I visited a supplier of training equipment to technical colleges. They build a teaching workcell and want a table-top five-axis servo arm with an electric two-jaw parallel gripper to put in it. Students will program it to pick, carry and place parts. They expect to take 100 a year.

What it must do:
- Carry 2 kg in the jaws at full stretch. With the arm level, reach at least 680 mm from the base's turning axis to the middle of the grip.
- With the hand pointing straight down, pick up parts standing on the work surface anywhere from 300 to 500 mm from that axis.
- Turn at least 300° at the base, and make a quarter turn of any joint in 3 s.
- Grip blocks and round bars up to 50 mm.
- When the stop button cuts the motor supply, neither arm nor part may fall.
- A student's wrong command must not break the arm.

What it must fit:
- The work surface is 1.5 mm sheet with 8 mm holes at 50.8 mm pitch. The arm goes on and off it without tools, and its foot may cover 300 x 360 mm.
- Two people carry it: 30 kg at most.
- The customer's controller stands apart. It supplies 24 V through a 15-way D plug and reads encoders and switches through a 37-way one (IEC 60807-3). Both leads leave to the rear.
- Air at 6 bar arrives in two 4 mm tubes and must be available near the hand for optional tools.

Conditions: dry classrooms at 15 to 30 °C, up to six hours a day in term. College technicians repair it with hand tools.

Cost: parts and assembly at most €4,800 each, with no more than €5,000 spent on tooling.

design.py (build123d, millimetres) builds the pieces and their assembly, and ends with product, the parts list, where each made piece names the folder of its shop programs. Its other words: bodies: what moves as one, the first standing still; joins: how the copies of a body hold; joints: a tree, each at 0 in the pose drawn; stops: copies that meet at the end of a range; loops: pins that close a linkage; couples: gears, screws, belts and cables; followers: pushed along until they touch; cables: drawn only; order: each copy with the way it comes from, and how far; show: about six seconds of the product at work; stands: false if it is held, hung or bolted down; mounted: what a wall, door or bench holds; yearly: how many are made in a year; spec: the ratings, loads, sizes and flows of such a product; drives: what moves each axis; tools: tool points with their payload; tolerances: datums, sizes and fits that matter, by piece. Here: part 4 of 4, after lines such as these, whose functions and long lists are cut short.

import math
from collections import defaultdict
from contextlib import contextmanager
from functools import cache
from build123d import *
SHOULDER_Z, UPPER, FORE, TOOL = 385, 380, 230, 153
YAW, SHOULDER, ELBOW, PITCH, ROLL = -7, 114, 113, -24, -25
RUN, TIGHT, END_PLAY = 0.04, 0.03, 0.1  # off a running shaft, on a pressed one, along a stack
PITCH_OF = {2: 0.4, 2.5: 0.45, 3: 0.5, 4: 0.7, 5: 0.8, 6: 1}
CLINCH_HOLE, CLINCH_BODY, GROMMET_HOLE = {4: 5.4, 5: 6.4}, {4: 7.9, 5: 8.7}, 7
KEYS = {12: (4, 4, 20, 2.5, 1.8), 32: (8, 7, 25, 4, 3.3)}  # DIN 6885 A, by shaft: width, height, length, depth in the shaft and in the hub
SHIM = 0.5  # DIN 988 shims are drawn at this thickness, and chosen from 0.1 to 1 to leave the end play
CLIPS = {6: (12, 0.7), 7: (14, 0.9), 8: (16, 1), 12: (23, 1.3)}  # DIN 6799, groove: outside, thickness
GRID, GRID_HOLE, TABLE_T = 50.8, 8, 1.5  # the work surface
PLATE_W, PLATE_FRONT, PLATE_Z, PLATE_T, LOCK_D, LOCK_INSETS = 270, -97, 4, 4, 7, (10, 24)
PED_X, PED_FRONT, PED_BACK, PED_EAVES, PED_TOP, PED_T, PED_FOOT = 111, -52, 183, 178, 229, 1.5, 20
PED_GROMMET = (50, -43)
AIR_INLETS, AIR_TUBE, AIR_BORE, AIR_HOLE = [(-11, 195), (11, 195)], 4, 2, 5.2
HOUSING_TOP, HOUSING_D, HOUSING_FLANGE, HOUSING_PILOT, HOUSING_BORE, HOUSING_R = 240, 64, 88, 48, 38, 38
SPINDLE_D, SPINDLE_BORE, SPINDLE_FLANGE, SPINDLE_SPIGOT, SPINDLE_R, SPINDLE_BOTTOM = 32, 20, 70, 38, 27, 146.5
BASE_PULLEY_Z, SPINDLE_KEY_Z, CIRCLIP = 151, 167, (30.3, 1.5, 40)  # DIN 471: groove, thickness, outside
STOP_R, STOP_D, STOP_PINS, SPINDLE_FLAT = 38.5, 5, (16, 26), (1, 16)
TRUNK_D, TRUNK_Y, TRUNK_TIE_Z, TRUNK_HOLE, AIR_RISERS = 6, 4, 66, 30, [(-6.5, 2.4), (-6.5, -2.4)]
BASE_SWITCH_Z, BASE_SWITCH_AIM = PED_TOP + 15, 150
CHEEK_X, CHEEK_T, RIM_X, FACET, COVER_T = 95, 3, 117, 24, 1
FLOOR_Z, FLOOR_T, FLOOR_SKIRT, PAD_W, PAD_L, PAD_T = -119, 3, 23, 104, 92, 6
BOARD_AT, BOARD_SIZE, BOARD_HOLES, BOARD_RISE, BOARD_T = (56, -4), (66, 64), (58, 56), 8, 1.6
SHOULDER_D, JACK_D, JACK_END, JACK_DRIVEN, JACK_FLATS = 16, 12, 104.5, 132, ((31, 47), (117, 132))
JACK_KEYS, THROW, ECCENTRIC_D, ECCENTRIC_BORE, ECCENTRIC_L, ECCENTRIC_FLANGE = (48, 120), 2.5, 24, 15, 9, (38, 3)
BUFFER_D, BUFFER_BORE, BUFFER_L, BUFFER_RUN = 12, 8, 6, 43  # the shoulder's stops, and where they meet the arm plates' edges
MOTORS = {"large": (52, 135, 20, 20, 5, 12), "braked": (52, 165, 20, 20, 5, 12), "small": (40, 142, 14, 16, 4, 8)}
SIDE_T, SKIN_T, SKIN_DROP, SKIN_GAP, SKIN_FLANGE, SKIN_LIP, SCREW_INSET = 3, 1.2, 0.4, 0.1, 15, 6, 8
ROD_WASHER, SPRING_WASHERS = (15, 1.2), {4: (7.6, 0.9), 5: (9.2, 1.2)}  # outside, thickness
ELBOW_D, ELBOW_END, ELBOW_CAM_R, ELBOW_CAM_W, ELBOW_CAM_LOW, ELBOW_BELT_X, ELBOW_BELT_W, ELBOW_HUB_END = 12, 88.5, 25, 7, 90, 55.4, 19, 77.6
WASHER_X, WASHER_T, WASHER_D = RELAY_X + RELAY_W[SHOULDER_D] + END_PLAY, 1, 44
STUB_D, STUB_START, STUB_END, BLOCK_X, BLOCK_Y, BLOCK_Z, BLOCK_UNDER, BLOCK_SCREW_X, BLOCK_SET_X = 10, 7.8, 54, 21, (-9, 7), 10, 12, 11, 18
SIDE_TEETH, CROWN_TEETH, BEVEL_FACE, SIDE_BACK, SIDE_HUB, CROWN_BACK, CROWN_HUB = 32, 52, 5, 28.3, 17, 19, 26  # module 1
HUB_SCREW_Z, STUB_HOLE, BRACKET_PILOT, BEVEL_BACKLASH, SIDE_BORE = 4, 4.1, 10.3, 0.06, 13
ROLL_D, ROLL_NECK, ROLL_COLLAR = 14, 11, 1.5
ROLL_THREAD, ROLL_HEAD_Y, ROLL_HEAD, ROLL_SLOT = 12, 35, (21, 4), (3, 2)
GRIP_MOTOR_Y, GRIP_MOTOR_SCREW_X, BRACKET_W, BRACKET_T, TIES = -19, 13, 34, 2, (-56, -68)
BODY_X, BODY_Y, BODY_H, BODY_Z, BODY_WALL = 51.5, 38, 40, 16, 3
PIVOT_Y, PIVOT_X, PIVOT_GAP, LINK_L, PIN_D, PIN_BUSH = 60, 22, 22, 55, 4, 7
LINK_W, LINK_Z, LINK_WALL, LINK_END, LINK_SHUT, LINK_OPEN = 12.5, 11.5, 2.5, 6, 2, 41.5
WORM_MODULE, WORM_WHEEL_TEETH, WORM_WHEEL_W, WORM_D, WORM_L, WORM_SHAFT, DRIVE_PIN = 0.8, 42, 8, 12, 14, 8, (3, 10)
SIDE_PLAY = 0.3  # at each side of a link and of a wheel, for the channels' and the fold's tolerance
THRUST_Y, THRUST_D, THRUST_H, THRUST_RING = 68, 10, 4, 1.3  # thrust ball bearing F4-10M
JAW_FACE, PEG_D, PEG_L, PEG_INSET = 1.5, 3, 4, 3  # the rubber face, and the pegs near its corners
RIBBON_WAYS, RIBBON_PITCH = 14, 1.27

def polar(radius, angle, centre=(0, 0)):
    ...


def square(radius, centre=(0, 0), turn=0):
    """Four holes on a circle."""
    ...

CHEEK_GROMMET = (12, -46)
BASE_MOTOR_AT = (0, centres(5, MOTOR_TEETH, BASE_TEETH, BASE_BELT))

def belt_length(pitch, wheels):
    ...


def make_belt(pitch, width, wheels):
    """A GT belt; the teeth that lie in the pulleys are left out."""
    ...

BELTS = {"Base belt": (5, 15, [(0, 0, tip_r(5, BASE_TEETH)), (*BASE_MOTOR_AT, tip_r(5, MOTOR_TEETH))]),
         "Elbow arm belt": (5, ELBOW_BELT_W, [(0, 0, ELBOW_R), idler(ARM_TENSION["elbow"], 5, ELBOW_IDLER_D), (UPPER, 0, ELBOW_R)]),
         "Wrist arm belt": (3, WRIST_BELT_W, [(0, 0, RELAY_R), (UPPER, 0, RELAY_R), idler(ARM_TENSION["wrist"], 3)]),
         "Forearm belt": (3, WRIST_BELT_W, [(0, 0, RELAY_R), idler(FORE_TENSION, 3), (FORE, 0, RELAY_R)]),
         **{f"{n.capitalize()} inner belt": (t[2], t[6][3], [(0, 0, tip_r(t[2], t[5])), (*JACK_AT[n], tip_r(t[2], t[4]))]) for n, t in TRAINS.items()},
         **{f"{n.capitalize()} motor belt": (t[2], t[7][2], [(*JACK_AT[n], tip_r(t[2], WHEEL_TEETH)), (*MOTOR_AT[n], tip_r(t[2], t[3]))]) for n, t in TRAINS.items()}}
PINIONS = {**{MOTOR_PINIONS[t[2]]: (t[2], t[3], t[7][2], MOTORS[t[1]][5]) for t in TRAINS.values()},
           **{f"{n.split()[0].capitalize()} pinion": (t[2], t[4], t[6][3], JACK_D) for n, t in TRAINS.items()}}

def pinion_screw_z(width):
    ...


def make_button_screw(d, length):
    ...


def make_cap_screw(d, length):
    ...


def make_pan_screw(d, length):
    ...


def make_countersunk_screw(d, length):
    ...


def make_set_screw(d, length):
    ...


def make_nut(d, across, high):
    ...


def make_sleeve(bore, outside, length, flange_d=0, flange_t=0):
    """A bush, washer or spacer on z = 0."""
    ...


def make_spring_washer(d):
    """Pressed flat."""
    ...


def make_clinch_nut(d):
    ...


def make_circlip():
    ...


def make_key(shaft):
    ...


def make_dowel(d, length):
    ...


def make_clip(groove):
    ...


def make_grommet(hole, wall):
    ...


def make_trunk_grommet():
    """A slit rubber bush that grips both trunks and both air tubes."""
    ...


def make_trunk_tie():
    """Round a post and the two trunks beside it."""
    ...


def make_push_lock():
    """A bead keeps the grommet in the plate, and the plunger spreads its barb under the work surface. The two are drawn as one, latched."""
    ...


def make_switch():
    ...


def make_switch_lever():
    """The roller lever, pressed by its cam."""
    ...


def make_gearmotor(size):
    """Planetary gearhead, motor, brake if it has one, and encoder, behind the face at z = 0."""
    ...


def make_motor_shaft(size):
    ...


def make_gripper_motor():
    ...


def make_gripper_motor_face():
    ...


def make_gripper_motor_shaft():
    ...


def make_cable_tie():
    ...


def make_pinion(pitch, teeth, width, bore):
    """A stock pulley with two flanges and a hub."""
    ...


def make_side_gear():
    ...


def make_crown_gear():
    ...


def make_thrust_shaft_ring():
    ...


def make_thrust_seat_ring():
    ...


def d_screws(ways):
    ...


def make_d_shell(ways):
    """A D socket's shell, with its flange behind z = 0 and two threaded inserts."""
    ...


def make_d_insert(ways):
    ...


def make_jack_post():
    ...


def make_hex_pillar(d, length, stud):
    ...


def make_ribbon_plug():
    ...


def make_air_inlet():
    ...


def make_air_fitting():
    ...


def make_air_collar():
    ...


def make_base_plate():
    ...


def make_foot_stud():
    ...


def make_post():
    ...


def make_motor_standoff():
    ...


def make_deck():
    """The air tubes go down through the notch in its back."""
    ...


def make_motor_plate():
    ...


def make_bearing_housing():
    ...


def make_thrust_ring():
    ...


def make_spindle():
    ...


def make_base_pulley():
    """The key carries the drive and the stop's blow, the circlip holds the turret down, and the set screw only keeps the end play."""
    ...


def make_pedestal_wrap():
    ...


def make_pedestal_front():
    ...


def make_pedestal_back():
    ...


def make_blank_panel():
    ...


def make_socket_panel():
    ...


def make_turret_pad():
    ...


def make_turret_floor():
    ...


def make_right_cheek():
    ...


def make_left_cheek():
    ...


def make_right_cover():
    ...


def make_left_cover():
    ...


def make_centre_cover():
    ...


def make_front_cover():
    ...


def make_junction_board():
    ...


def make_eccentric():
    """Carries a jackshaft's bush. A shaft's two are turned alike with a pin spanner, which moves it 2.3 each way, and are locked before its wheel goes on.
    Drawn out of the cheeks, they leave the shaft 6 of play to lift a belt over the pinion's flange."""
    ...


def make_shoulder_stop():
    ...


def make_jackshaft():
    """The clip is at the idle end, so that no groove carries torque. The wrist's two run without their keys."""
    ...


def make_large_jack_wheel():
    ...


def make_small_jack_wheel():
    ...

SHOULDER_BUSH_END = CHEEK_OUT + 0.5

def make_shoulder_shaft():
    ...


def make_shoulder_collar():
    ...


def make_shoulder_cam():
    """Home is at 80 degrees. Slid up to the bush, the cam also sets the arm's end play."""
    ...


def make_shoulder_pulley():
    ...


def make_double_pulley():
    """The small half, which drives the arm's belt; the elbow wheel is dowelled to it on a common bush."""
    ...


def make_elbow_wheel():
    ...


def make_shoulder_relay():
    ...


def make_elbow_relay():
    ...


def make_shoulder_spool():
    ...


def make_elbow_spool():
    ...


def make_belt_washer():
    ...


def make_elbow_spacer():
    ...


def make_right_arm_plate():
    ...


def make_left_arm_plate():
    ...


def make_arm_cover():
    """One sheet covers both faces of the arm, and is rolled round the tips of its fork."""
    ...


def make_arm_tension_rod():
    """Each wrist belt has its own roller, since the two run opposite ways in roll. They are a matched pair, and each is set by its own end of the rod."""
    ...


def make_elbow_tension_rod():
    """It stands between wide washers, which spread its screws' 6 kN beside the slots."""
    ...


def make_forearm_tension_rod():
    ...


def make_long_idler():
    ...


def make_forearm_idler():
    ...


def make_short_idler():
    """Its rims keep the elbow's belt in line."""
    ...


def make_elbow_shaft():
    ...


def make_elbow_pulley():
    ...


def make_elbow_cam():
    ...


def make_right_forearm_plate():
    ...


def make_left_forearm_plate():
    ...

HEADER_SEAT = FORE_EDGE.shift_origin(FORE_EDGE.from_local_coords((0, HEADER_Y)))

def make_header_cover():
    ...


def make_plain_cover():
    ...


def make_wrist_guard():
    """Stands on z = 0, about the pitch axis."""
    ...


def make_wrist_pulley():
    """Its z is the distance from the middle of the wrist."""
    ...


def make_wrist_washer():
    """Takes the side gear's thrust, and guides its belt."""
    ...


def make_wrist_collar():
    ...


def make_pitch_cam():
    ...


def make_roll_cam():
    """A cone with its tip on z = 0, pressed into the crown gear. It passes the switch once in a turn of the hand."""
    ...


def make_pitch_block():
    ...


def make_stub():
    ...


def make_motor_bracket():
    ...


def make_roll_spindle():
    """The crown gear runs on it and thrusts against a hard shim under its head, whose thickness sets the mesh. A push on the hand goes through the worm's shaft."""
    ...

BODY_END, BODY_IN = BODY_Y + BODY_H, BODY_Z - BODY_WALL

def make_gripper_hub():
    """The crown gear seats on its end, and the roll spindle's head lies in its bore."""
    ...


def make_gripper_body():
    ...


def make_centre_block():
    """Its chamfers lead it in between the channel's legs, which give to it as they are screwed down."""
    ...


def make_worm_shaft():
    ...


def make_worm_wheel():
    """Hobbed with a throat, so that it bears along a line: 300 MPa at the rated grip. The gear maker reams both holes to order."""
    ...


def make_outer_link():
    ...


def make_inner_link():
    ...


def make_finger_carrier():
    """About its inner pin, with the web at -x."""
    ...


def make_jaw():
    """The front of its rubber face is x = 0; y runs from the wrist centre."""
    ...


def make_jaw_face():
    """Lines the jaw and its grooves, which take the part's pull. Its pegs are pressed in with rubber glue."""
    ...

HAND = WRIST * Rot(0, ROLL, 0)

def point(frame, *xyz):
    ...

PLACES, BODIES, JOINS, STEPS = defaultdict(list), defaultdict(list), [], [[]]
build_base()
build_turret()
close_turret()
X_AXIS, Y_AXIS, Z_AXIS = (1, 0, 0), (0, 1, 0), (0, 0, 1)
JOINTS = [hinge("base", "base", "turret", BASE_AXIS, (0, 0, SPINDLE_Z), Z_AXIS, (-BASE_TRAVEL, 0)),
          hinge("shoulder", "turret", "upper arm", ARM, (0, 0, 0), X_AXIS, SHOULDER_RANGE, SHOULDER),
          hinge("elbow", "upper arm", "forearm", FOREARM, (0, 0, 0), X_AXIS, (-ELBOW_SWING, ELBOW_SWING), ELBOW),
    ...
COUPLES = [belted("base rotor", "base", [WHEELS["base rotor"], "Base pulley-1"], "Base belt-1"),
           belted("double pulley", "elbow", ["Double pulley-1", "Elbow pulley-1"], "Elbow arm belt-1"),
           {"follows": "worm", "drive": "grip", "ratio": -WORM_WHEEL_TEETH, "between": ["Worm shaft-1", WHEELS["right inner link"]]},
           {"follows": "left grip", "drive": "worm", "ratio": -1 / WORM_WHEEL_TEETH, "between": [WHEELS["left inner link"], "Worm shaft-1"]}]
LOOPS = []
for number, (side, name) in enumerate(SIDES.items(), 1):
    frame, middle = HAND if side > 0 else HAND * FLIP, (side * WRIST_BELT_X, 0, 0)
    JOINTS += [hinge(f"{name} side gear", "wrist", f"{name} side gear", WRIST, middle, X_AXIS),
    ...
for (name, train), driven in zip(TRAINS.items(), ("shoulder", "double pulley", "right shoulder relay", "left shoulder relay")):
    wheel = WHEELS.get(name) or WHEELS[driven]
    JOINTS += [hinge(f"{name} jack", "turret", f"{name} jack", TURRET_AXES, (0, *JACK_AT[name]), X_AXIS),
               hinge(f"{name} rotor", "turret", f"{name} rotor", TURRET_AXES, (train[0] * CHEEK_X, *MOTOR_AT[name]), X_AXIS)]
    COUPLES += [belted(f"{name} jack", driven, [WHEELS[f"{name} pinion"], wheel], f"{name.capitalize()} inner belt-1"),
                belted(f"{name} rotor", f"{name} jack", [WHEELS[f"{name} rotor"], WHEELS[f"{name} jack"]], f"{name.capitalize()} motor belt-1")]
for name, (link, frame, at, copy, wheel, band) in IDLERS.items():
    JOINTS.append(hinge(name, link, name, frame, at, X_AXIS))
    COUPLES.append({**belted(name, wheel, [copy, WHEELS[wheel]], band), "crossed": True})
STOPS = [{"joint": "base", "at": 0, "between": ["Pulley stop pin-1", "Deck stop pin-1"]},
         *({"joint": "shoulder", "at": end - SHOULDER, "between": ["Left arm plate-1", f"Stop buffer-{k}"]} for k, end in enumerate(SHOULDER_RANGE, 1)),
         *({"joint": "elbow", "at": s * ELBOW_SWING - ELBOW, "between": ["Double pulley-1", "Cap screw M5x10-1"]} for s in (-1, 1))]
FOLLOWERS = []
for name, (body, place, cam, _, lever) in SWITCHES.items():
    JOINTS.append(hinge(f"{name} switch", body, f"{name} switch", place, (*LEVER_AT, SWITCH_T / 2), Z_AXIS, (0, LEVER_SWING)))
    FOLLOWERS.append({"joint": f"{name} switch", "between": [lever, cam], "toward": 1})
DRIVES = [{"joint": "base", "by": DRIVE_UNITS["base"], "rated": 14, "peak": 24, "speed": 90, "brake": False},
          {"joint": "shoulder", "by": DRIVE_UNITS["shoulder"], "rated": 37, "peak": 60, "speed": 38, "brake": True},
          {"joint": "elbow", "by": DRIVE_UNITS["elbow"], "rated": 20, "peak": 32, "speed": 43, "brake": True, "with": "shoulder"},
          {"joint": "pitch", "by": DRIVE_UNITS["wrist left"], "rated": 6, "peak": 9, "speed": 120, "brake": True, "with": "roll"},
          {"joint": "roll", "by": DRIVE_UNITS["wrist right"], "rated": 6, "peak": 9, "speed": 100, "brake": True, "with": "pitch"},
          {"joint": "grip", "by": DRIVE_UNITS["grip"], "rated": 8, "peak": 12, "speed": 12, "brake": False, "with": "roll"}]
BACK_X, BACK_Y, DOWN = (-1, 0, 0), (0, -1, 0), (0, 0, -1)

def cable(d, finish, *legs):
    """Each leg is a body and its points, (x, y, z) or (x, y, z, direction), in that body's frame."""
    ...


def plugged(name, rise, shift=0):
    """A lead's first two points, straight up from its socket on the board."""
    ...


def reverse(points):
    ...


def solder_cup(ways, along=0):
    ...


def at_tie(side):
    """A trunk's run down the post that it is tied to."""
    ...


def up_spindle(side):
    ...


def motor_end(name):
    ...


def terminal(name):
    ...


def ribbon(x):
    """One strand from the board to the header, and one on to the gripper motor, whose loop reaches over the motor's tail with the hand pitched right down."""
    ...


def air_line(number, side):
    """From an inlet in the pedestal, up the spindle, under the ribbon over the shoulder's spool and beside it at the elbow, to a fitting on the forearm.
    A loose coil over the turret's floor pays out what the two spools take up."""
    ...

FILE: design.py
# Rails, both from the controller in its own cabinet, whose stop button cuts the 24 V:
#   24 V motor drive, six PWM bridges and the brake output, 14 A in all: DA-15 "Power socket", 0.34 mm2 thin-wall cores in a sleeve
#   5 V logic, 0.4 A: DC-37 "Signal socket", 0.14 mm2 cores
# Base motor (3 A peak): its own pair from the power socket; its encoder and the base switch go straight to the signal socket.
# Shoulder and elbow motors (3 A), two wrist motors (1.5 A) and their encoders: power and signal trunks through the spindle to the
#   junction board, then a lead with a keyed plug each. Shoulder and elbow switches: a pair each from the board.
# Shoulder, elbow and both wrist brakes (spring-applied, 0.25 A each): the controller's brake output, on pins 13 and 14 of the power socket, one pair in the
#   power trunk and two more cores in those motors' leads. They close when the stop button or a power cut takes the 24 V away.
# Gripper motor (0.8 A, on doubled strands), its encoder, and the pitch and roll switches: the 14-way ribbon from the board to the header socket.
#   The pitch switch has a pair from that socket; the roll switch's two strands go on with the ribbon and round the gripper motor.
# The trunks are tied to a post and gripped in the turret's floor, and twist between the two. There are no fans.
# Air for an optional tool, 6 bar from valves at the controller: two polyurethane tubes 4 x 2.5 run from the pedestal's inlets to the forearm's fittings
SHEATH, RIBBON, WIRE = "black rubber", "#c9c9cc plastic", "#8a8d90 plastic"
CABLES = [cable(TRUNK_D, SHEATH, ("base", solder_cup(15), (-43, 154, 103), *at_tie(-1), (-52, 124, 36), (-36, 66, 32), (-9, 14, 66), *up_spindle(-1)),
                ("turret", (0, -TRUNK_Y, FLOOR_Z, Z_AXIS), (0, -TRUNK_Y, -99), (22, -16, -75), *reverse(plugged("power", 12)))),
          cable(TRUNK_D, SHEATH, ("base", solder_cup(37), *at_tie(1), (-59, 130, 28), (-45, 68, 24), (-16, 22, 60), *up_spindle(1)),
                ("turret", (0, TRUNK_Y, FLOOR_Z, Z_AXIS), (0, TRUNK_Y, -101), (21, -5, -79), *reverse(plugged("signal", 12)))),
          cable(3.5, SHEATH, ("base", solder_cup(15, -8), (-35, 155, 92), (-42, 124, 66), (-25, BASE_MOTOR_AT[1], 50, X_AXIS))),
          cable(3, SHEATH, ("base", solder_cup(37, -20), (-54, 165, 70), (-40, 134, 36), (-21, BASE_MOTOR_AT[1], 25, X_AXIS))),
          cable(2, WIRE, ("base", solder_cup(37, 20), (-52, 110, 130), (-30, 55, 132), (50, 30, 135), (88, 0, 160), (86, -20, 197), (75, -32, 208), (58, -43, 212),
                          (*PED_GROMMET, PED_TOP - 6, Z_AXIS), (*PED_GROMMET, PED_TOP + 4, Z_AXIS), (53, -42, 243), terminal("base"))),
          cable(4.5, SHEATH, ("turret", *plugged("shoulder", 10), (74, -44, -79), (82, -66, -67), (86, -94, -59), (88, -122, -72), (88, -146, -86), *motor_end("shoulder"))),
          cable(4, SHEATH, ("turret", *plugged("wrist left", 18), (72, -36, -76), (70, -62, -64), (70, -94, -48), (78, -122, -31), *motor_end("wrist left"))),
          cable(4.5, SHEATH, ("turret", *plugged("elbow", 16), (66, -26, -76), (64, -46, -72), (56, -66, -62), (30, -68, -61), (-50, -68, -61), (-76, -70, -63), (-88, -83, -78), *motor_end("elbow"))),
          cable(4, SHEATH, ("turret", *plugged("wrist right", 22), (76, -20, -72), (75, -46, -71), (75, -72, -59), (73, -98, -59), (62, -118, -68), (40, -125, -79), (14, -128, -77),
                            (-40, -137, -65), (-70, -160, -50), *motor_end("wrist right"))),  # under its jackshaft and belt, between the two large motors
          cable(2, WIRE, ("turret", *plugged("shoulder home", 12), (56, 17, -92), (20, 23, -102), (-20, 20, -108), (-70, 14, -106), (-86, -8, -90), (-87, -14, -66), (-86, 2, -50),
                          (-93, *CHEEK_GROMMET, BACK_X), (-99, *CHEEK_GROMMET, BACK_X), (-105, 2, -46), terminal("shoulder"))),
          cable(2, WIRE, ("turret", *plugged("elbow home", 14), (74, 0, -82), (60, -8, -73), (38, -14, -68), (14, -30, -48), (0, -46, -32), (0, -42, -12)),
                ("upper arm", (0, 0, 16), (0, 70, 8), (-12, 130, 2), (-50, 200, -2), (-72, 290, -6), terminal("elbow"))),
          cable(1.3, WIRE, ("forearm", (*HEADER_SEAT.from_local_coords((-11, 0, -7)), DOWN), (-16, 106, 12), (-34, 120, 8), (-41.5, 150, 6), (-42, 185, 3), terminal("pitch"))),
          cable(1.3, WIRE, ("wrist", (9, TIES[0] + 6, 17.5, Y_AXIS), *((x, y, z) for y, (x, z) in zip((-44, -39, -34, -29), (polar(18.4, a) for a in (45, 15, -15, -45)))),
                            (8.5, -21, -16.5), terminal("roll"))),
          *(air_line(number, side) for number, side in enumerate((-1, 1))),
          *(strand for k in range(RIBBON_WAYS) for strand in ribbon((k - (RIBBON_WAYS - 1) / 2) * RIBBON_PITCH))]

# ================================================================ parts list
PAINT, BLACK, BRIGHT, ZINC = "#d2d1c4 paint", "black anodised", "aluminium", "zinc steel"
AL, AL_SHEET, AL_SECTION = "aluminium 6061-T6", "aluminium 5052-H32", "aluminium 6063-T6"
STEEL, SHEET, TURNING_STEEL, POM = "mild steel S235", "steel DC01", "free-cutting steel 11SMnPb30", "acetal (POM)"
MADE = {(STEEL, PAINT): ["Base plate", "Turret pad", "Turret floor", "Right cheek", "Left cheek"],
        (SHEET, PAINT): ["Pedestal wrap", "Pedestal front", "Pedestal back", "Blank panel", "Socket panel", "Right cover", "Left cover", "Centre cover", "Front cover"],
        (AL, PAINT): ["Right arm plate", "Left arm plate", "Right forearm plate", "Left forearm plate", "Wrist guard"],
        (AL_SHEET, PAINT): ["Arm cover", "Header cover", "Plain cover", "Motor bracket"],
        (AL_SHEET, BRIGHT): ["Finger carrier"],
        (AL, BRIGHT): ["Post", "Motor standoff", "Deck", "Motor plate", "Bearing housing", "Shoulder collar", "Pitch block", "Centre block", "Jaw", "Eccentric"],
        (AL_SECTION, BRIGHT): ["Gripper body", "Inner link", "Outer link"],
        (AL, BLACK): ["Base pulley", "Large jack wheel", "Small jack wheel", "Shoulder cam", "Shoulder pulley", "Double pulley", "Shoulder relay", "Elbow relay", "Elbow pulley",
                      "Elbow wheel", "Elbow cam", "Wrist pulley", "Wrist collar", "Pitch cam", "Roll cam", "Gripper hub"],
        (TURNING_STEEL, PAINT): ["Foot stud"],
        (TURNING_STEEL, ZINC): ["Spindle", "Shoulder stop", "Elbow tension rod", "Arm tension rod", "Forearm tension rod"],
        ("stainless steel 303", "stainless steel"): ["Shoulder shaft", "Elbow shaft", "Stub"],
        ("phosphor bronze", "bronze"): ["Roll spindle"],
        ("steel C45", "steel"): ["Worm shaft"],
        ("steel C45", "blackened steel"): ["Jackshaft"],
        (POM, "black plastic"): ["Shoulder spool", "Elbow spool", "Belt washer", "Wrist washer", "Elbow spacer", "Long idler", "Short idler", "Forearm idler"],
        ("HDPE", "white plastic"): ["Thrust ring"],
        ("FR4", "#1d6b3a plastic"): ["Junction board"]}
PIECES = {name: {"folder": name.lower().replace(" ", "_"), "material": material, "finish": finish} for (material, finish), names in MADE.items() for name in names}


def thread(d, start, end, male=False, pitch=None):
    return {"male": male, "d": d, "pitch": pitch or PITCH_OF[d], "from": list(start), "to": list(end)}


def buy(name, what, material=None, finish=None, grams=None, threads=None):
    words = {"bought": what, "material": material, "finish": finish, "grams": grams, "threads": threads}
    PIECES[name] = {key: value for key, value in words.items() if value}


PIECES["Roll spindle"]["threads"] = [thread(ROLL_THREAD, (0, 0, BLOCK_Y[0] + 1), (0, 0, BLOCK_Y[1] - 2), True, 1)]
PIECES["Pitch block"]["threads"] = [thread(ROLL_THREAD, (0, BLOCK_Y[1], 0), (0, BLOCK_Y[0], 0), pitch=1)]
# The roll spindle, the set screws and every screw in a pulley, a cam or the gripper go in with medium threadlocker.
STANDARDS = {"Button": "ISO7380", "Cap": "ISO4762", "Pan": "ISO7045", "Countersunk": "ISO10642", "Set": "ISO4026"}
for name in PLACES:
    if " screw M" in name:
        buy(name, f"{STANDARDS[name.split()[0]]} {name.split()[-1]}", finish="blackened steel" if name.startswith("Set") else "stainless steel")
    if name.startswith("Dowel"):
        buy(name, f"ISO2338 {name.split()[-1]}")
for groove in CLIPS:
    buy(f"Clip {groove}", f"DIN6799 {groove}", finish="blackened steel")
for name, what in {"Clinch nut M4": "CLINCH M4", "Clinch nut M5": "CLINCH M5", "Nut M2": "ISO4032 M2", "Nut M5": "ISO4032 M5", "Thin nut M5": "ISO4035 M5", "Washer M4": "ISO7089 M4",
                   "Washer M5": "ISO7089 M5", "Link pin": "ISO2338 4x32"}.items():
    buy(name, what)
HARD_PINS = {"Deck stop pin": (STOP_D, STOP_PINS[0]), "Pulley stop pin": (STOP_D, STOP_PINS[1]), "Drive pin": (DRIVE_PIN[0], 22)}
for name, (d, length) in HARD_PINS.items():
    buy(name, f"hardened dowel pin ISO 8734, {d} x {length}", "bearing steel 100Cr6", "steel")
for name, shaft in (("Key", JACK_D), ("Spindle key", SPINDLE_D)):
    buy(name, "parallel key DIN 6885 A, {} x {} x {}".format(*KEYS[shaft]), "steel C45", "steel")
SHIMS = {8: (14, SHIM), 10: (16, SHIM), 12: (18, SHIM), 14: (20, SHIM), 16: (22, WASHER_T)}
for bore, (outside, t) in SHIMS.items():
    buy(f"Shim {bore}", f"shim ring DIN 988, {bore} x {outside} x {t}", "spring steel", "steel")
buy("Spindle circlip", f"circlip DIN 471, {SPINDLE_D} x {CIRCLIP[1]}", "spring steel", "blackened steel")
buy("Stop buffer", f"rubber buffer ring {BUFFER_BORE} x {BUFFER_D} x {BUFFER_L}, 90 Shore A", "rubber", "black rubber")
buy("Jaw face", f"rubber jaw face, {JAW_FACE} thick with four pegs, 70 Shore A, moulded to order", "rubber", "black rubber")
for name in ("Worm bearing seat ring", "Worm bearing shaft ring"):
    buy(name, f"thrust ball bearing F4-10M, {PIN_D} x {THRUST_D} x {THRUST_H}", "bearing steel 100Cr6", "steel")
for d in SPRING_WASHERS:
    buy(f"Wide washer M{d}", "plain fender washer {} x {} x {}".format(d + 0.3, *ROD_WASHER), "stainless steel", "stainless steel")
    buy(f"Spring washer M{d}", f"split lock washer DIN 127 B, M{d}", "stainless steel", "stainless steel")
# Bore, outside, length and flange. The flanged bushes are stock ones, supplied faced to length.
BUSHES = {"Spindle bush": (SPINDLE_D, HOUSING_BORE, 20), "Flanged bush 16": (SHOULDER_D, SHOULDER_D + 4, SHOULDER_BUSH_END - CHEEK_X, 26, 3), "Flanged bush 12": (ELBOW_D, ELBOW_D + 4, 4, 23, 3),
          "Shoulder relay bush": (SHOULDER_D, SHOULDER_D + 4, 20), "Double pulley bush": (SHOULDER_D, SHOULDER_D + 4, 32), "Elbow relay bush": (ELBOW_D, ELBOW_D + 4, 20),
          "Wrist bush": (STUB_D, STUB_D + 4, SIDE_T, 19, 2.5), "Side gear bush": (STUB_D, SIDE_BORE, 15), "Jackshaft bush": (JACK_D, ECCENTRIC_BORE, ECCENTRIC_FLANGE[1] + ECCENTRIC_L),
          "Worm bush": (WORM_SHAFT, WORM_SHAFT + 2, 8.5, 15, 1),
          "Pin bush": (PIN_D + RUN, PIN_BUSH, BODY_WALL, 10, BODY_IN - LINK_Z - SIDE_PLAY), "Worm end bush": (PIN_D, PIN_BUSH, BODY_END - THRUST_Y - THRUST_H)}
for name, (bore, outside, length, *collar) in BUSHES.items():
    plastic = name in ("Worm bush", "Pin bush")
    kind = f"{'flanged ' if collar else ''}{'polymer' if plastic else 'sintered bronze'} plain bearing"
    buy(name, f"{kind} {bore:.0f} x {outside} x {length + sum(collar[1:]):g}", "acetal" if plastic else "sintered bronze", "black plastic" if plastic else "bronze")


def make_bush(name):
    bore, outside, *rest = BUSHES[name]
    return make_sleeve(bore, outside + TIGHT, *rest)


for name, (pitch, width, wheels) in BELTS.items():
    kind, cord = ("GT Carbon", "carbon") if name == "Elbow arm belt" else ("GT3", "glass")
    buy(name, f"timing belt {kind} {belt_length(pitch, wheels)}-{pitch}MGT-{width}, {cord} cord", "rubber", "black rubber")
for name, (pitch, teeth, width, bore) in PINIONS.items():
    z = pinion_screw_z(width)
    buy(name, f"timing pulley GT {teeth}-{pitch}MGT-{width}, bore {bore}{' with keyway' * (pitch == 5)}", "steel", "blackened steel", threads=[thread(4, (bore / 2 + 4, 0, z), (bore / 2, 0, z))])
LARGE_MOTOR = "DC servo gearmotor 24 V 35 W 3 A, 3400 rpm, planetary 65:1, 500-line encoder"
for size, what, grams in (("large", LARGE_MOTOR, 1300), ("braked", f"{LARGE_MOTOR}, spring-applied brake 24 V 6 W 0.2 N m", 1450),
                          ("small", "DC servo gearmotor 24 V 16 W 1.5 A, 4000 rpm, planetary 36:1, 500-line encoder, spring-applied brake 24 V 6 W 0.1 N m", 750)):
    buy(f"{size.capitalize()} gearmotor", what, "steel", "black paint", grams - 20, [thread(MOTORS[size][4], (*at, 0), (*at, -10)) for at in square(MOTORS[size][3])])
    buy(f"{size.capitalize()} gearmotor shaft", what, "steel", "steel", 20)
GRIP_MOTOR = "DC servo gearmotor 24 V 8 W 0.8 A, 4400 rpm, spur 50:1, 100-line encoder"
buy("Gripper gearmotor", GRIP_MOTOR, "steel", "black plastic", 191, [thread(3, (s * GRIP_MOTOR_SCREW_X, 0, -3), (s * GRIP_MOTOR_SCREW_X, 0, -7)) for s in (-1, 1)])
buy("Gripper gearmotor face", GRIP_MOTOR, "zinc", ZINC, 17, [thread(3, (s * GRIP_MOTOR_SCREW_X, 0, 0), (s * GRIP_MOTOR_SCREW_X, 0, -3)) for s in (-1, 1)])
buy("Gripper gearmotor shaft", GRIP_MOTOR, "steel", "steel", 2)
buy("Worm wheel", f"throated worm wheel, module {WORM_MODULE}, {WORM_WHEEL_TEETH} teeth, one start, right hand", "phosphor bronze", "brass")
buy("Side gear", f"straight bevel gear, module 1, {SIDE_TEETH} teeth, induction hardened, hub {SIDE_HUB} s6, two drive slots", "steel C45", "blackened steel")
buy("Crown gear", f"straight bevel gear, module 1, {CROWN_TEETH} teeth, induction hardened, hub {CROWN_HUB} s6, bore {ROLL_D} H7, two drive slots", "steel C45", "blackened steel")
for name, ways, what in (("Power socket", 15, "D-sub socket DA-15, solder cups, 5 A"), ("Signal socket", 37, "D-sub socket DC-37, solder cups"), ("Header socket", 15, "D-sub socket DA-15, solder cups")):
    buy(f"{name} shell", what, "steel", ZINC, threads=[thread(3, (*at, 0), (*at, -6)) for at in d_screws(ways)])
    buy(f"{name} insert", what, "PBT", "black plastic")
buy("Ribbon plug", "D-sub plug DA-15 for ribbon cable", "PBT", "#6c7378 plastic", 8)
buy("Jack post", "D-sub jack post M3", "brass", "nickel", threads=[thread(3, (0, 0, 0), (0, 0, -6), True)])
buy("Air inlet", "bulkhead barb fitting M5 for 4 mm tube", "brass", "nickel", threads=[thread(5, (0, 0, 0), (0, 0, -6), True)])
buy("Air fitting", "bulkhead push-in fitting M5 for 3.2 mm tube, with a barb behind", "brass", "#d9d9d2 plastic", threads=[thread(5, (0, 0, 0), (0, 0, -6), True)])
buy("Air fitting collar", "bulkhead push-in fitting M5 for 3.2 mm tube, with a barb behind", "acetal", "#e8621c plastic")
buy("Home switch", "V4 microswitch with roller lever, 5 V 0.1 A", "PBT", "black plastic", 2)
buy("Home switch lever", "V4 microswitch with roller lever, 5 V 0.1 A", "stainless steel", "stainless steel")
PILLARS = {"Switch pillar": (2, BASE_SWITCH_Z - PED_TOP, 4), "Board pillar": (3, BOARD_RISE, FLOOR_T)}
for name, (d, length, stud) in PILLARS.items():
    buy(name, f"hexagon pillar M{d} x {length}, male and female", "brass", "nickel", threads=[thread(d, (0, 0, 0), (0, 0, -stud), True), thread(d, (0, 0, length), (0, 0, length - 6))])
buy("Pedestal grommet", "rubber grommet 3.5 x 7 for 1.5 mm sheet", "rubber", "black rubber")
buy("Cheek grommet", "rubber grommet 3.5 x 7 for 3 mm sheet", "rubber", "black rubber")
buy("Push lock", f"plunger and grommet panel fastener, holes {LOCK_D} and {GRID_HOLE}, grip {PLATE_T + TABLE_T}, holds 150 N", "PA6", "black plastic")
buy("Trunk grommet", "slit rubber cable bush for a 30 mm hole, two cables of 6 mm and two tubes of 4", "rubber", "black rubber")
for name in ("Cable tie", "Trunk tie"):
    buy(name, "cable tie 3 x 150", "PA6", "black plastic")


def copies(name, piece):
    return [place * piece for place in PLACES[name]]


if __name__ == "__main__":
    assembly = Compound(children=[
        *copies("Base plate", make_base_plate()),  # Base plate
        *copies("Foot stud", make_foot_stud()),  # Foot stud
        *copies("Post", make_post()),  # Post
        *copies("Deck", make_deck()),  # Deck
        *copies("Bearing housing", make_bearing_housing()),  # Bearing housing
        *copies("Thrust ring", make_thrust_ring()),  # Thrust ring
        *copies("Spindle", make_spindle()),  # Spindle
        *copies("Base pulley", make_base_pulley()),  # Base pulley
        *copies("Motor plate", make_motor_plate()),  # Motor plate
        *copies("Motor standoff", make_motor_standoff()),  # Motor standoff
        *copies("Pedestal wrap", make_pedestal_wrap()),  # Pedestal wrap
        *copies("Pedestal front", make_pedestal_front()),  # Pedestal front
        *copies("Pedestal back", make_pedestal_back()),  # Pedestal back
        *copies("Socket panel", make_socket_panel()),  # Socket panel
        *copies("Blank panel", make_blank_panel()),  # Blank panel
        *copies("Turret pad", make_turret_pad()),  # Turret pad
        *copies("Turret floor", make_turret_floor()),  # Turret floor
        *copies("Junction board", make_junction_board()),  # Junction board
        *copies("Left cheek", make_left_cheek()),  # Left cheek
        *copies("Eccentric", make_eccentric()),  # Eccentric
        *copies("Shoulder stop", make_shoulder_stop()),  # Shoulder stop
        *copies("Jackshaft", make_jackshaft()),  # Jackshaft
        *copies("Left arm plate", make_left_arm_plate()),  # Left arm plate
        *copies("Shoulder pulley", make_shoulder_pulley()),  # Shoulder pulley
        *copies("Shoulder shaft", make_shoulder_shaft()),  # Shoulder shaft
        *copies("Belt washer", make_belt_washer()),  # Belt washer
        *copies("Shoulder relay", make_shoulder_relay()),  # Shoulder relay
        *copies("Shoulder spool", make_shoulder_spool()),  # Shoulder spool
        *copies("Double pulley", make_double_pulley()),  # Double pulley
        *copies("Elbow wheel", make_elbow_wheel()),  # Elbow wheel
        *copies("Left forearm plate", make_left_forearm_plate()),  # Left forearm plate
        *copies("Elbow cam", make_elbow_cam()),  # Elbow cam
        *copies("Elbow shaft", make_elbow_shaft()),  # Elbow shaft
        *copies("Elbow spacer", make_elbow_spacer()),  # Elbow spacer
        *copies("Elbow relay", make_elbow_relay()),  # Elbow relay
        *copies("Elbow spool", make_elbow_spool()),  # Elbow spool
        *copies("Pitch block", make_pitch_block()),  # Pitch block
        *copies("Gripper hub", make_gripper_hub()),  # Gripper hub
        *copies("Roll cam", make_roll_cam()),  # Roll cam
        *copies("Roll spindle", make_roll_spindle()),  # Roll spindle
        *copies("Stub", make_stub()),  # Stub
        *copies("Motor bracket", make_motor_bracket()),  # Motor bracket
        *copies("Worm shaft", make_worm_shaft()),  # Worm shaft
        *copies("Gripper body", make_gripper_body()),  # Gripper body
        *copies("Centre block", make_centre_block()),  # Centre block
        *copies("Inner link", make_inner_link()),  # Inner link
        *copies("Worm wheel", make_worm_wheel()),  # Worm wheel
        *copies("Finger carrier", make_finger_carrier()),  # Finger carrier
        *copies("Jaw", make_jaw()),  # Jaw
        *copies("Outer link", make_outer_link()),  # Outer link
        *copies("Wrist pulley", make_wrist_pulley()),  # Wrist pulley
        *copies("Wrist washer", make_wrist_washer()),  # Wrist washer
        *copies("Wrist collar", make_wrist_collar()),  # Wrist collar
        *copies("Forearm tension rod", make_forearm_tension_rod()),  # Forearm tension rod
        *copies("Long idler", make_long_idler()),  # Long idler
        *copies("Forearm idler", make_forearm_idler()),  # Forearm idler
        *copies("Right forearm plate", make_right_forearm_plate()),  # Right forearm plate
        *copies("Elbow pulley", make_elbow_pulley()),  # Elbow pulley
        *copies("Pitch cam", make_pitch_cam()),  # Pitch cam
        *copies("Wrist guard", make_wrist_guard()),  # Wrist guard
        *copies("Header cover", make_header_cover()),  # Header cover
        *copies("Plain cover", make_plain_cover()),  # Plain cover
        *copies("Arm tension rod", make_arm_tension_rod()),  # Arm tension rod
        *copies("Elbow tension rod", make_elbow_tension_rod()),  # Elbow tension rod
        *copies("Short idler", make_short_idler()),  # Short idler
        *copies("Right arm plate", make_right_arm_plate()),  # Right arm plate
        *copies("Arm cover", make_arm_cover()),  # Arm cover
        *copies("Shoulder collar", make_shoulder_collar()),  # Shoulder collar
        *copies("Right cheek", make_right_cheek()),  # Right cheek
        *copies("Shoulder cam", make_shoulder_cam()),  # Shoulder cam
        *copies("Large jack wheel", make_large_jack_wheel()),  # Large jack wheel
        *copies("Small jack wheel", make_small_jack_wheel()),  # Small jack wheel
        *copies("Centre cover", make_centre_cover()),  # Centre cover
        *copies("Front cover", make_front_cover()),  # Front cover
        *copies("Right cover", make_right_cover()),  # Right cover
        *copies("Left cover", make_left_cover()),  # Left cover
        *copies("Deck stop pin", make_dowel(*HARD_PINS["Deck stop pin"])),  # Deck stop pin
        *copies("Spindle bush", make_bush("Spindle bush")),  # Spindle bush
        *copies("Pulley stop pin", make_dowel(*HARD_PINS["Pulley stop pin"])),  # Pulley stop pin
        *copies("Large gearmotor", make_gearmotor("large")),  # Large gearmotor
        *copies("Large gearmotor shaft", make_motor_shaft("large")),  # Large gearmotor shaft
        *copies("Braked gearmotor", make_gearmotor("braked")),  # Braked gearmotor
        *copies("Braked gearmotor shaft", make_motor_shaft("braked")),  # Braked gearmotor shaft
        *copies("Large motor pinion", make_pinion(*PINIONS["Large motor pinion"])),  # Large motor pinion
        *copies("Base belt", make_belt(*BELTS["Base belt"])),  # Base belt
        *copies("Clinch nut M4", make_clinch_nut(4)),  # Clinch nut M4
        *copies("Clinch nut M5", make_clinch_nut(5)),  # Clinch nut M5
        *copies("Washer M5", make_sleeve(5.3, 10, 1)),  # Washer M5
        *copies("Trunk tie", make_trunk_tie()),  # Trunk tie
        *copies("Trunk grommet", make_trunk_grommet()),  # Trunk grommet
        *copies("Key", make_key(JACK_D)),  # Key
        *copies("Spindle key", make_key(SPINDLE_D)),  # Spindle key
        *copies("Spindle circlip", make_circlip()),  # Spindle circlip
        *copies("Jackshaft bush", make_bush("Jackshaft bush")),  # Jackshaft bush
        *copies("Stop buffer", make_sleeve(BUFFER_BORE - 0.1, BUFFER_D, BUFFER_L)),  # Stop buffer
        *copies("Pedestal grommet", make_grommet(GROMMET_HOLE, PED_T)),  # Pedestal grommet
        *copies("Switch pillar", make_hex_pillar(*PILLARS["Switch pillar"])),  # Switch pillar
        *copies("Nut M2", make_nut(2, 4, 1.6)),  # Nut M2
        *copies("Nut M5", make_nut(5, 8, 4.7)),  # Nut M5
        *copies("Home switch", make_switch()),  # Home switch
        *copies("Home switch lever", make_switch_lever()),  # Home switch lever
        *copies("Power socket shell", make_d_shell(15)),  # Power socket shell
        *copies("Power socket insert", make_d_insert(15)),  # Power socket insert
        *copies("Jack post", make_jack_post()),  # Jack post
        *copies("Signal socket shell", make_d_shell(37)),  # Signal socket shell
        *copies("Signal socket insert", make_d_insert(37)),  # Signal socket insert
        *copies("Push lock", make_push_lock()),  # Push lock
        *copies("Board pillar", make_hex_pillar(*PILLARS["Board pillar"])),  # Board pillar
        *copies("Flanged bush 16", make_bush("Flanged bush 16")),  # Flanged bush 16
        *copies("Flanged bush 12", make_bush("Flanged bush 12")),  # Flanged bush 12
        *copies("Small gearmotor", make_gearmotor("small")),  # Small gearmotor
        *copies("Small gearmotor shaft", make_motor_shaft("small")),  # Small gearmotor shaft
        *copies("Small motor pinion", make_pinion(*PINIONS["Small motor pinion"])),  # Small motor pinion
        *copies("Cheek grommet", make_grommet(GROMMET_HOLE, CHEEK_T)),  # Cheek grommet
        *copies("Shoulder pinion", make_pinion(*PINIONS["Shoulder pinion"])),  # Shoulder pinion
        *copies("Elbow pinion", make_pinion(*PINIONS["Elbow pinion"])),  # Elbow pinion
        *copies("Wrist pinion", make_pinion(*PINIONS["Wrist pinion"])),  # Wrist pinion
        *copies("Shoulder relay bush", make_bush("Shoulder relay bush")),  # Shoulder relay bush
        *copies("Double pulley bush", make_bush("Double pulley bush")),  # Double pulley bush

        *copies("Wrist bush", make_bush("Wrist bush")),  # Wrist bush
        *copies("Elbow relay bush", make_bush("Elbow relay bush")),  # Elbow relay bush
        *copies("Crown gear", make_crown_gear()),  # Crown gear
        *copies("Worm bush", make_bush("Worm bush")),  # Worm bush
        *copies("Gripper gearmotor", make_gripper_motor()),  # Gripper gearmotor
        *copies("Gripper gearmotor face", make_gripper_motor_face()),  # Gripper gearmotor face
        *copies("Gripper gearmotor shaft", make_gripper_motor_shaft()),  # Gripper gearmotor shaft
        *copies("Cable tie", make_cable_tie()),  # Cable tie
        *copies("Washer M4", make_sleeve(4.3, 9, 0.8)),  # Washer M4
        *copies("Pin bush", make_bush("Pin bush")),  # Pin bush
        *copies("Worm end bush", make_bush("Worm end bush")),  # Worm end bush
        *copies("Worm bearing seat ring", make_thrust_seat_ring()),  # Worm bearing seat ring
        *copies("Worm bearing shaft ring", make_thrust_shaft_ring()),  # Worm bearing shaft ring
        *copies("Drive pin", make_dowel(*HARD_PINS["Drive pin"])),  # Drive pin
        *copies("Jaw face", make_jaw_face()),  # Jaw face
        *copies("Link pin", make_dowel(PIN_D, 2 * BODY_Z)),  # Link pin
        *copies("Side gear", make_side_gear()),  # Side gear
        *copies("Side gear bush", make_bush("Side gear bush")),  # Side gear bush
        *copies("Wide washer M4", make_sleeve(4.3, *ROD_WASHER)),  # Wide washer M4
        *copies("Wide washer M5", make_sleeve(5.3, *ROD_WASHER)),  # Wide washer M5
        *copies("Spring washer M4", make_spring_washer(4)),  # Spring washer M4
        *copies("Spring washer M5", make_spring_washer(5)),  # Spring washer M5
        *copies("Shim 8", make_sleeve(8.1, *SHIMS[8])),  # Shim 8
        *copies("Shim 10", make_sleeve(10.1, *SHIMS[10])),  # Shim 10
        *copies("Shim 12", make_sleeve(12.1, *SHIMS[12])),  # Shim 12
        *copies("Shim 14", make_sleeve(14.1, *SHIMS[14])),  # Shim 14
        *copies("Shim 16", make_sleeve(16.1, *SHIMS[16])),  # Shim 16
        *copies("Dowel 3x12", make_dowel(3, 12)),  # Dowel 3x12
        *copies("Dowel 5x12", make_dowel(5, 12)),  # Dowel 5x12
        *copies("Dowel 5x20", make_dowel(5, 20)),  # Dowel 5x20
        *copies("Dowel 5x24", make_dowel(5, 24)),  # Dowel 5x24
        *copies("Forearm belt", make_belt(*BELTS["Forearm belt"])),  # Forearm belt
        *copies("Clip 7", make_clip(7)),  # Clip 7
        *copies("Header socket shell", make_d_shell(15)),  # Header socket shell
        *copies("Header socket insert", make_d_insert(15)),  # Header socket insert
        *copies("Ribbon plug", make_ribbon_plug()),  # Ribbon plug
        *copies("Air inlet", make_air_inlet()),  # Air inlet
        *copies("Air fitting", make_air_fitting()),  # Air fitting
        *copies("Air fitting collar", make_air_collar()),  # Air fitting collar
        *copies("Thin nut M5", make_nut(5, 8, 2.5)),  # Thin nut M5
        *copies("Clip 6", make_clip(6)),  # Clip 6
        *copies("Wrist arm belt", make_belt(*BELTS["Wrist arm belt"])),  # Wrist arm belt
        *copies("Elbow arm belt", make_belt(*BELTS["Elbow arm belt"])),  # Elbow arm belt
        *copies("Clip 8", make_clip(8)),  # Clip 8
        *copies("Shoulder inner belt", make_belt(*BELTS["Shoulder inner belt"])),  # Shoulder inner belt
        *copies("Elbow inner belt", make_belt(*BELTS["Elbow inner belt"])),  # Elbow inner belt
        *copies("Wrist right inner belt", make_belt(*BELTS["Wrist right inner belt"])),  # Wrist right inner belt
        *copies("Wrist left inner belt", make_belt(*BELTS["Wrist left inner belt"])),  # Wrist left inner belt
        *copies("Clip 12", make_clip(12)),  # Clip 12
        *copies("Shoulder motor belt", make_belt(*BELTS["Shoulder motor belt"])),  # Shoulder motor belt
        *copies("Elbow motor belt", make_belt(*BELTS["Elbow motor belt"])),  # Elbow motor belt
        *copies("Wrist right motor belt", make_belt(*BELTS["Wrist right motor belt"])),  # Wrist right motor belt
        *copies("Wrist left motor belt", make_belt(*BELTS["Wrist left motor belt"])),  # Wrist left motor belt
        *copies("Button screw M3x10", make_button_screw(3, 10)),  # Button screw M3x10
        *copies("Button screw M3x6", make_button_screw(3, 6)),  # Button screw M3x6
        *copies("Button screw M4x10", make_button_screw(4, 10)),  # Button screw M4x10
        *copies("Button screw M4x6", make_button_screw(4, 6)),  # Button screw M4x6
        *copies("Button screw M4x8", make_button_screw(4, 8)),  # Button screw M4x8
        *copies("Button screw M5x10", make_button_screw(5, 10)),  # Button screw M5x10
        *copies("Button screw M5x12", make_button_screw(5, 12)),  # Button screw M5x12
        *copies("Button screw M5x20", make_button_screw(5, 20)),  # Button screw M5x20
        *copies("Button screw M6x20", make_button_screw(6, 20)),  # Button screw M6x20
        *copies("Cap screw M4x12", make_cap_screw(4, 12)),  # Cap screw M4x12
        *copies("Cap screw M4x16", make_cap_screw(4, 16)),  # Cap screw M4x16
        *copies("Cap screw M4x25", make_cap_screw(4, 25)),  # Cap screw M4x25
        *copies("Cap screw M5x10", make_cap_screw(5, 10)),  # Cap screw M5x10
        *copies("Cap screw M5x16", make_cap_screw(5, 16)),  # Cap screw M5x16
        *copies("Countersunk screw M2.5x8", make_countersunk_screw(2.5, 8)),  # Countersunk screw M2.5x8
        *copies("Countersunk screw M4x8", make_countersunk_screw(4, 8)),  # Countersunk screw M4x8
        *copies("Countersunk screw M5x16", make_countersunk_screw(5, 16)),  # Countersunk screw M5x16
        *copies("Pan screw M2x10", make_pan_screw(2, 10)),  # Pan screw M2x10
        *copies("Pan screw M2x12", make_pan_screw(2, 12)),  # Pan screw M2x12
        *copies("Pan screw M3x12", make_pan_screw(3, 12)),  # Pan screw M3x12
        *copies("Pan screw M3x6", make_pan_screw(3, 6)),  # Pan screw M3x6
        *copies("Pan screw M3x8", make_pan_screw(3, 8)),  # Pan screw M3x8
        *copies("Set screw M3x3", make_set_screw(3, 3)),  # Set screw M3x3
        *copies("Set screw M3x4", make_set_screw(3, 4)),  # Set screw M3x4
        *copies("Set screw M3x8", make_set_screw(3, 8)),  # Set screw M3x8
        *copies("Set screw M4x16", make_set_screw(4, 16)),  # Set screw M4x16
        *copies("Set screw M4x4", make_set_screw(4, 4)),  # Set screw M4x4
        *copies("Set screw M4x6", make_set_screw(4, 6)),  # Set screw M4x6
        *copies("Set screw M4x8", make_set_screw(4, 8)),  # Set screw M4x8
        *copies("Set screw M5x8", make_set_screw(5, 8)),  # Set screw M5x8
        *copies("Set screw M6x10", make_set_screw(6, 10)),  # Set screw M6x10
    ])

product = {
    "name": "Five-axis servo training arm",
    "yearly": 100,
    "pieces": PIECES,
    "bodies": dict(BODIES),
    "joins": JOINS,
    "joints": JOINTS,
    "stops": STOPS,
    "loops": LOOPS,
    "couples": COUPLES,
    "followers": FOLLOWERS,
    "drives": DRIVES,
    "tools": [{"on": "Jaw-1", "at": point(HAND, 0, TOOL, 0), "payload_kg": 2}],
    "cables": CABLES,
    "order": STEPS[0],
    "show": [{"move": {"shoulder": -54, "elbow": -193, "pitch": -46, "roll": -ROLL, "grip": 40}, "seconds": 1.8},
             {"move": {"base": -83, "shoulder": -79, "elbow": -203, "pitch": -11}, "seconds": 1},
             {"move": {"grip": 20}, "seconds": 0.4},
             {"move": {"base": -173, "shoulder": -54, "roll": 115}, "seconds": 1.2},
             {"move": {"base": -223, "shoulder": -84, "elbow": -193, "pitch": -16}, "seconds": 1},
             {"move": {"grip": 40}, "seconds": 0.4},
             {"move": {"shoulder": -54}, "seconds": 0.5}],
    "tolerances": {"together": [["Spindle", "Turret pad"], ["Spindle", "Turret floor"], ["Turret pad", "Turret floor"],
                                ["Shoulder pulley", "Left arm plate"], ["Elbow pulley", "Right forearm plate"], ["Elbow wheel", "Double pulley"]]},
    "stands": False,
    "mounted": ["Base plate-1"],
    "spec": {"grams": 26200,
             "volts": 24,
             "flows": [{"of": "air", "bar": 6, "in": point(inlet, 0, 0, 5.5), "out": point(outlet, 0, 0, 12), "bore": AIR_BORE} for inlet, outlet in zip(PLACES["Air inlet"], PLACES["Air fitting"][::-1])]},
}
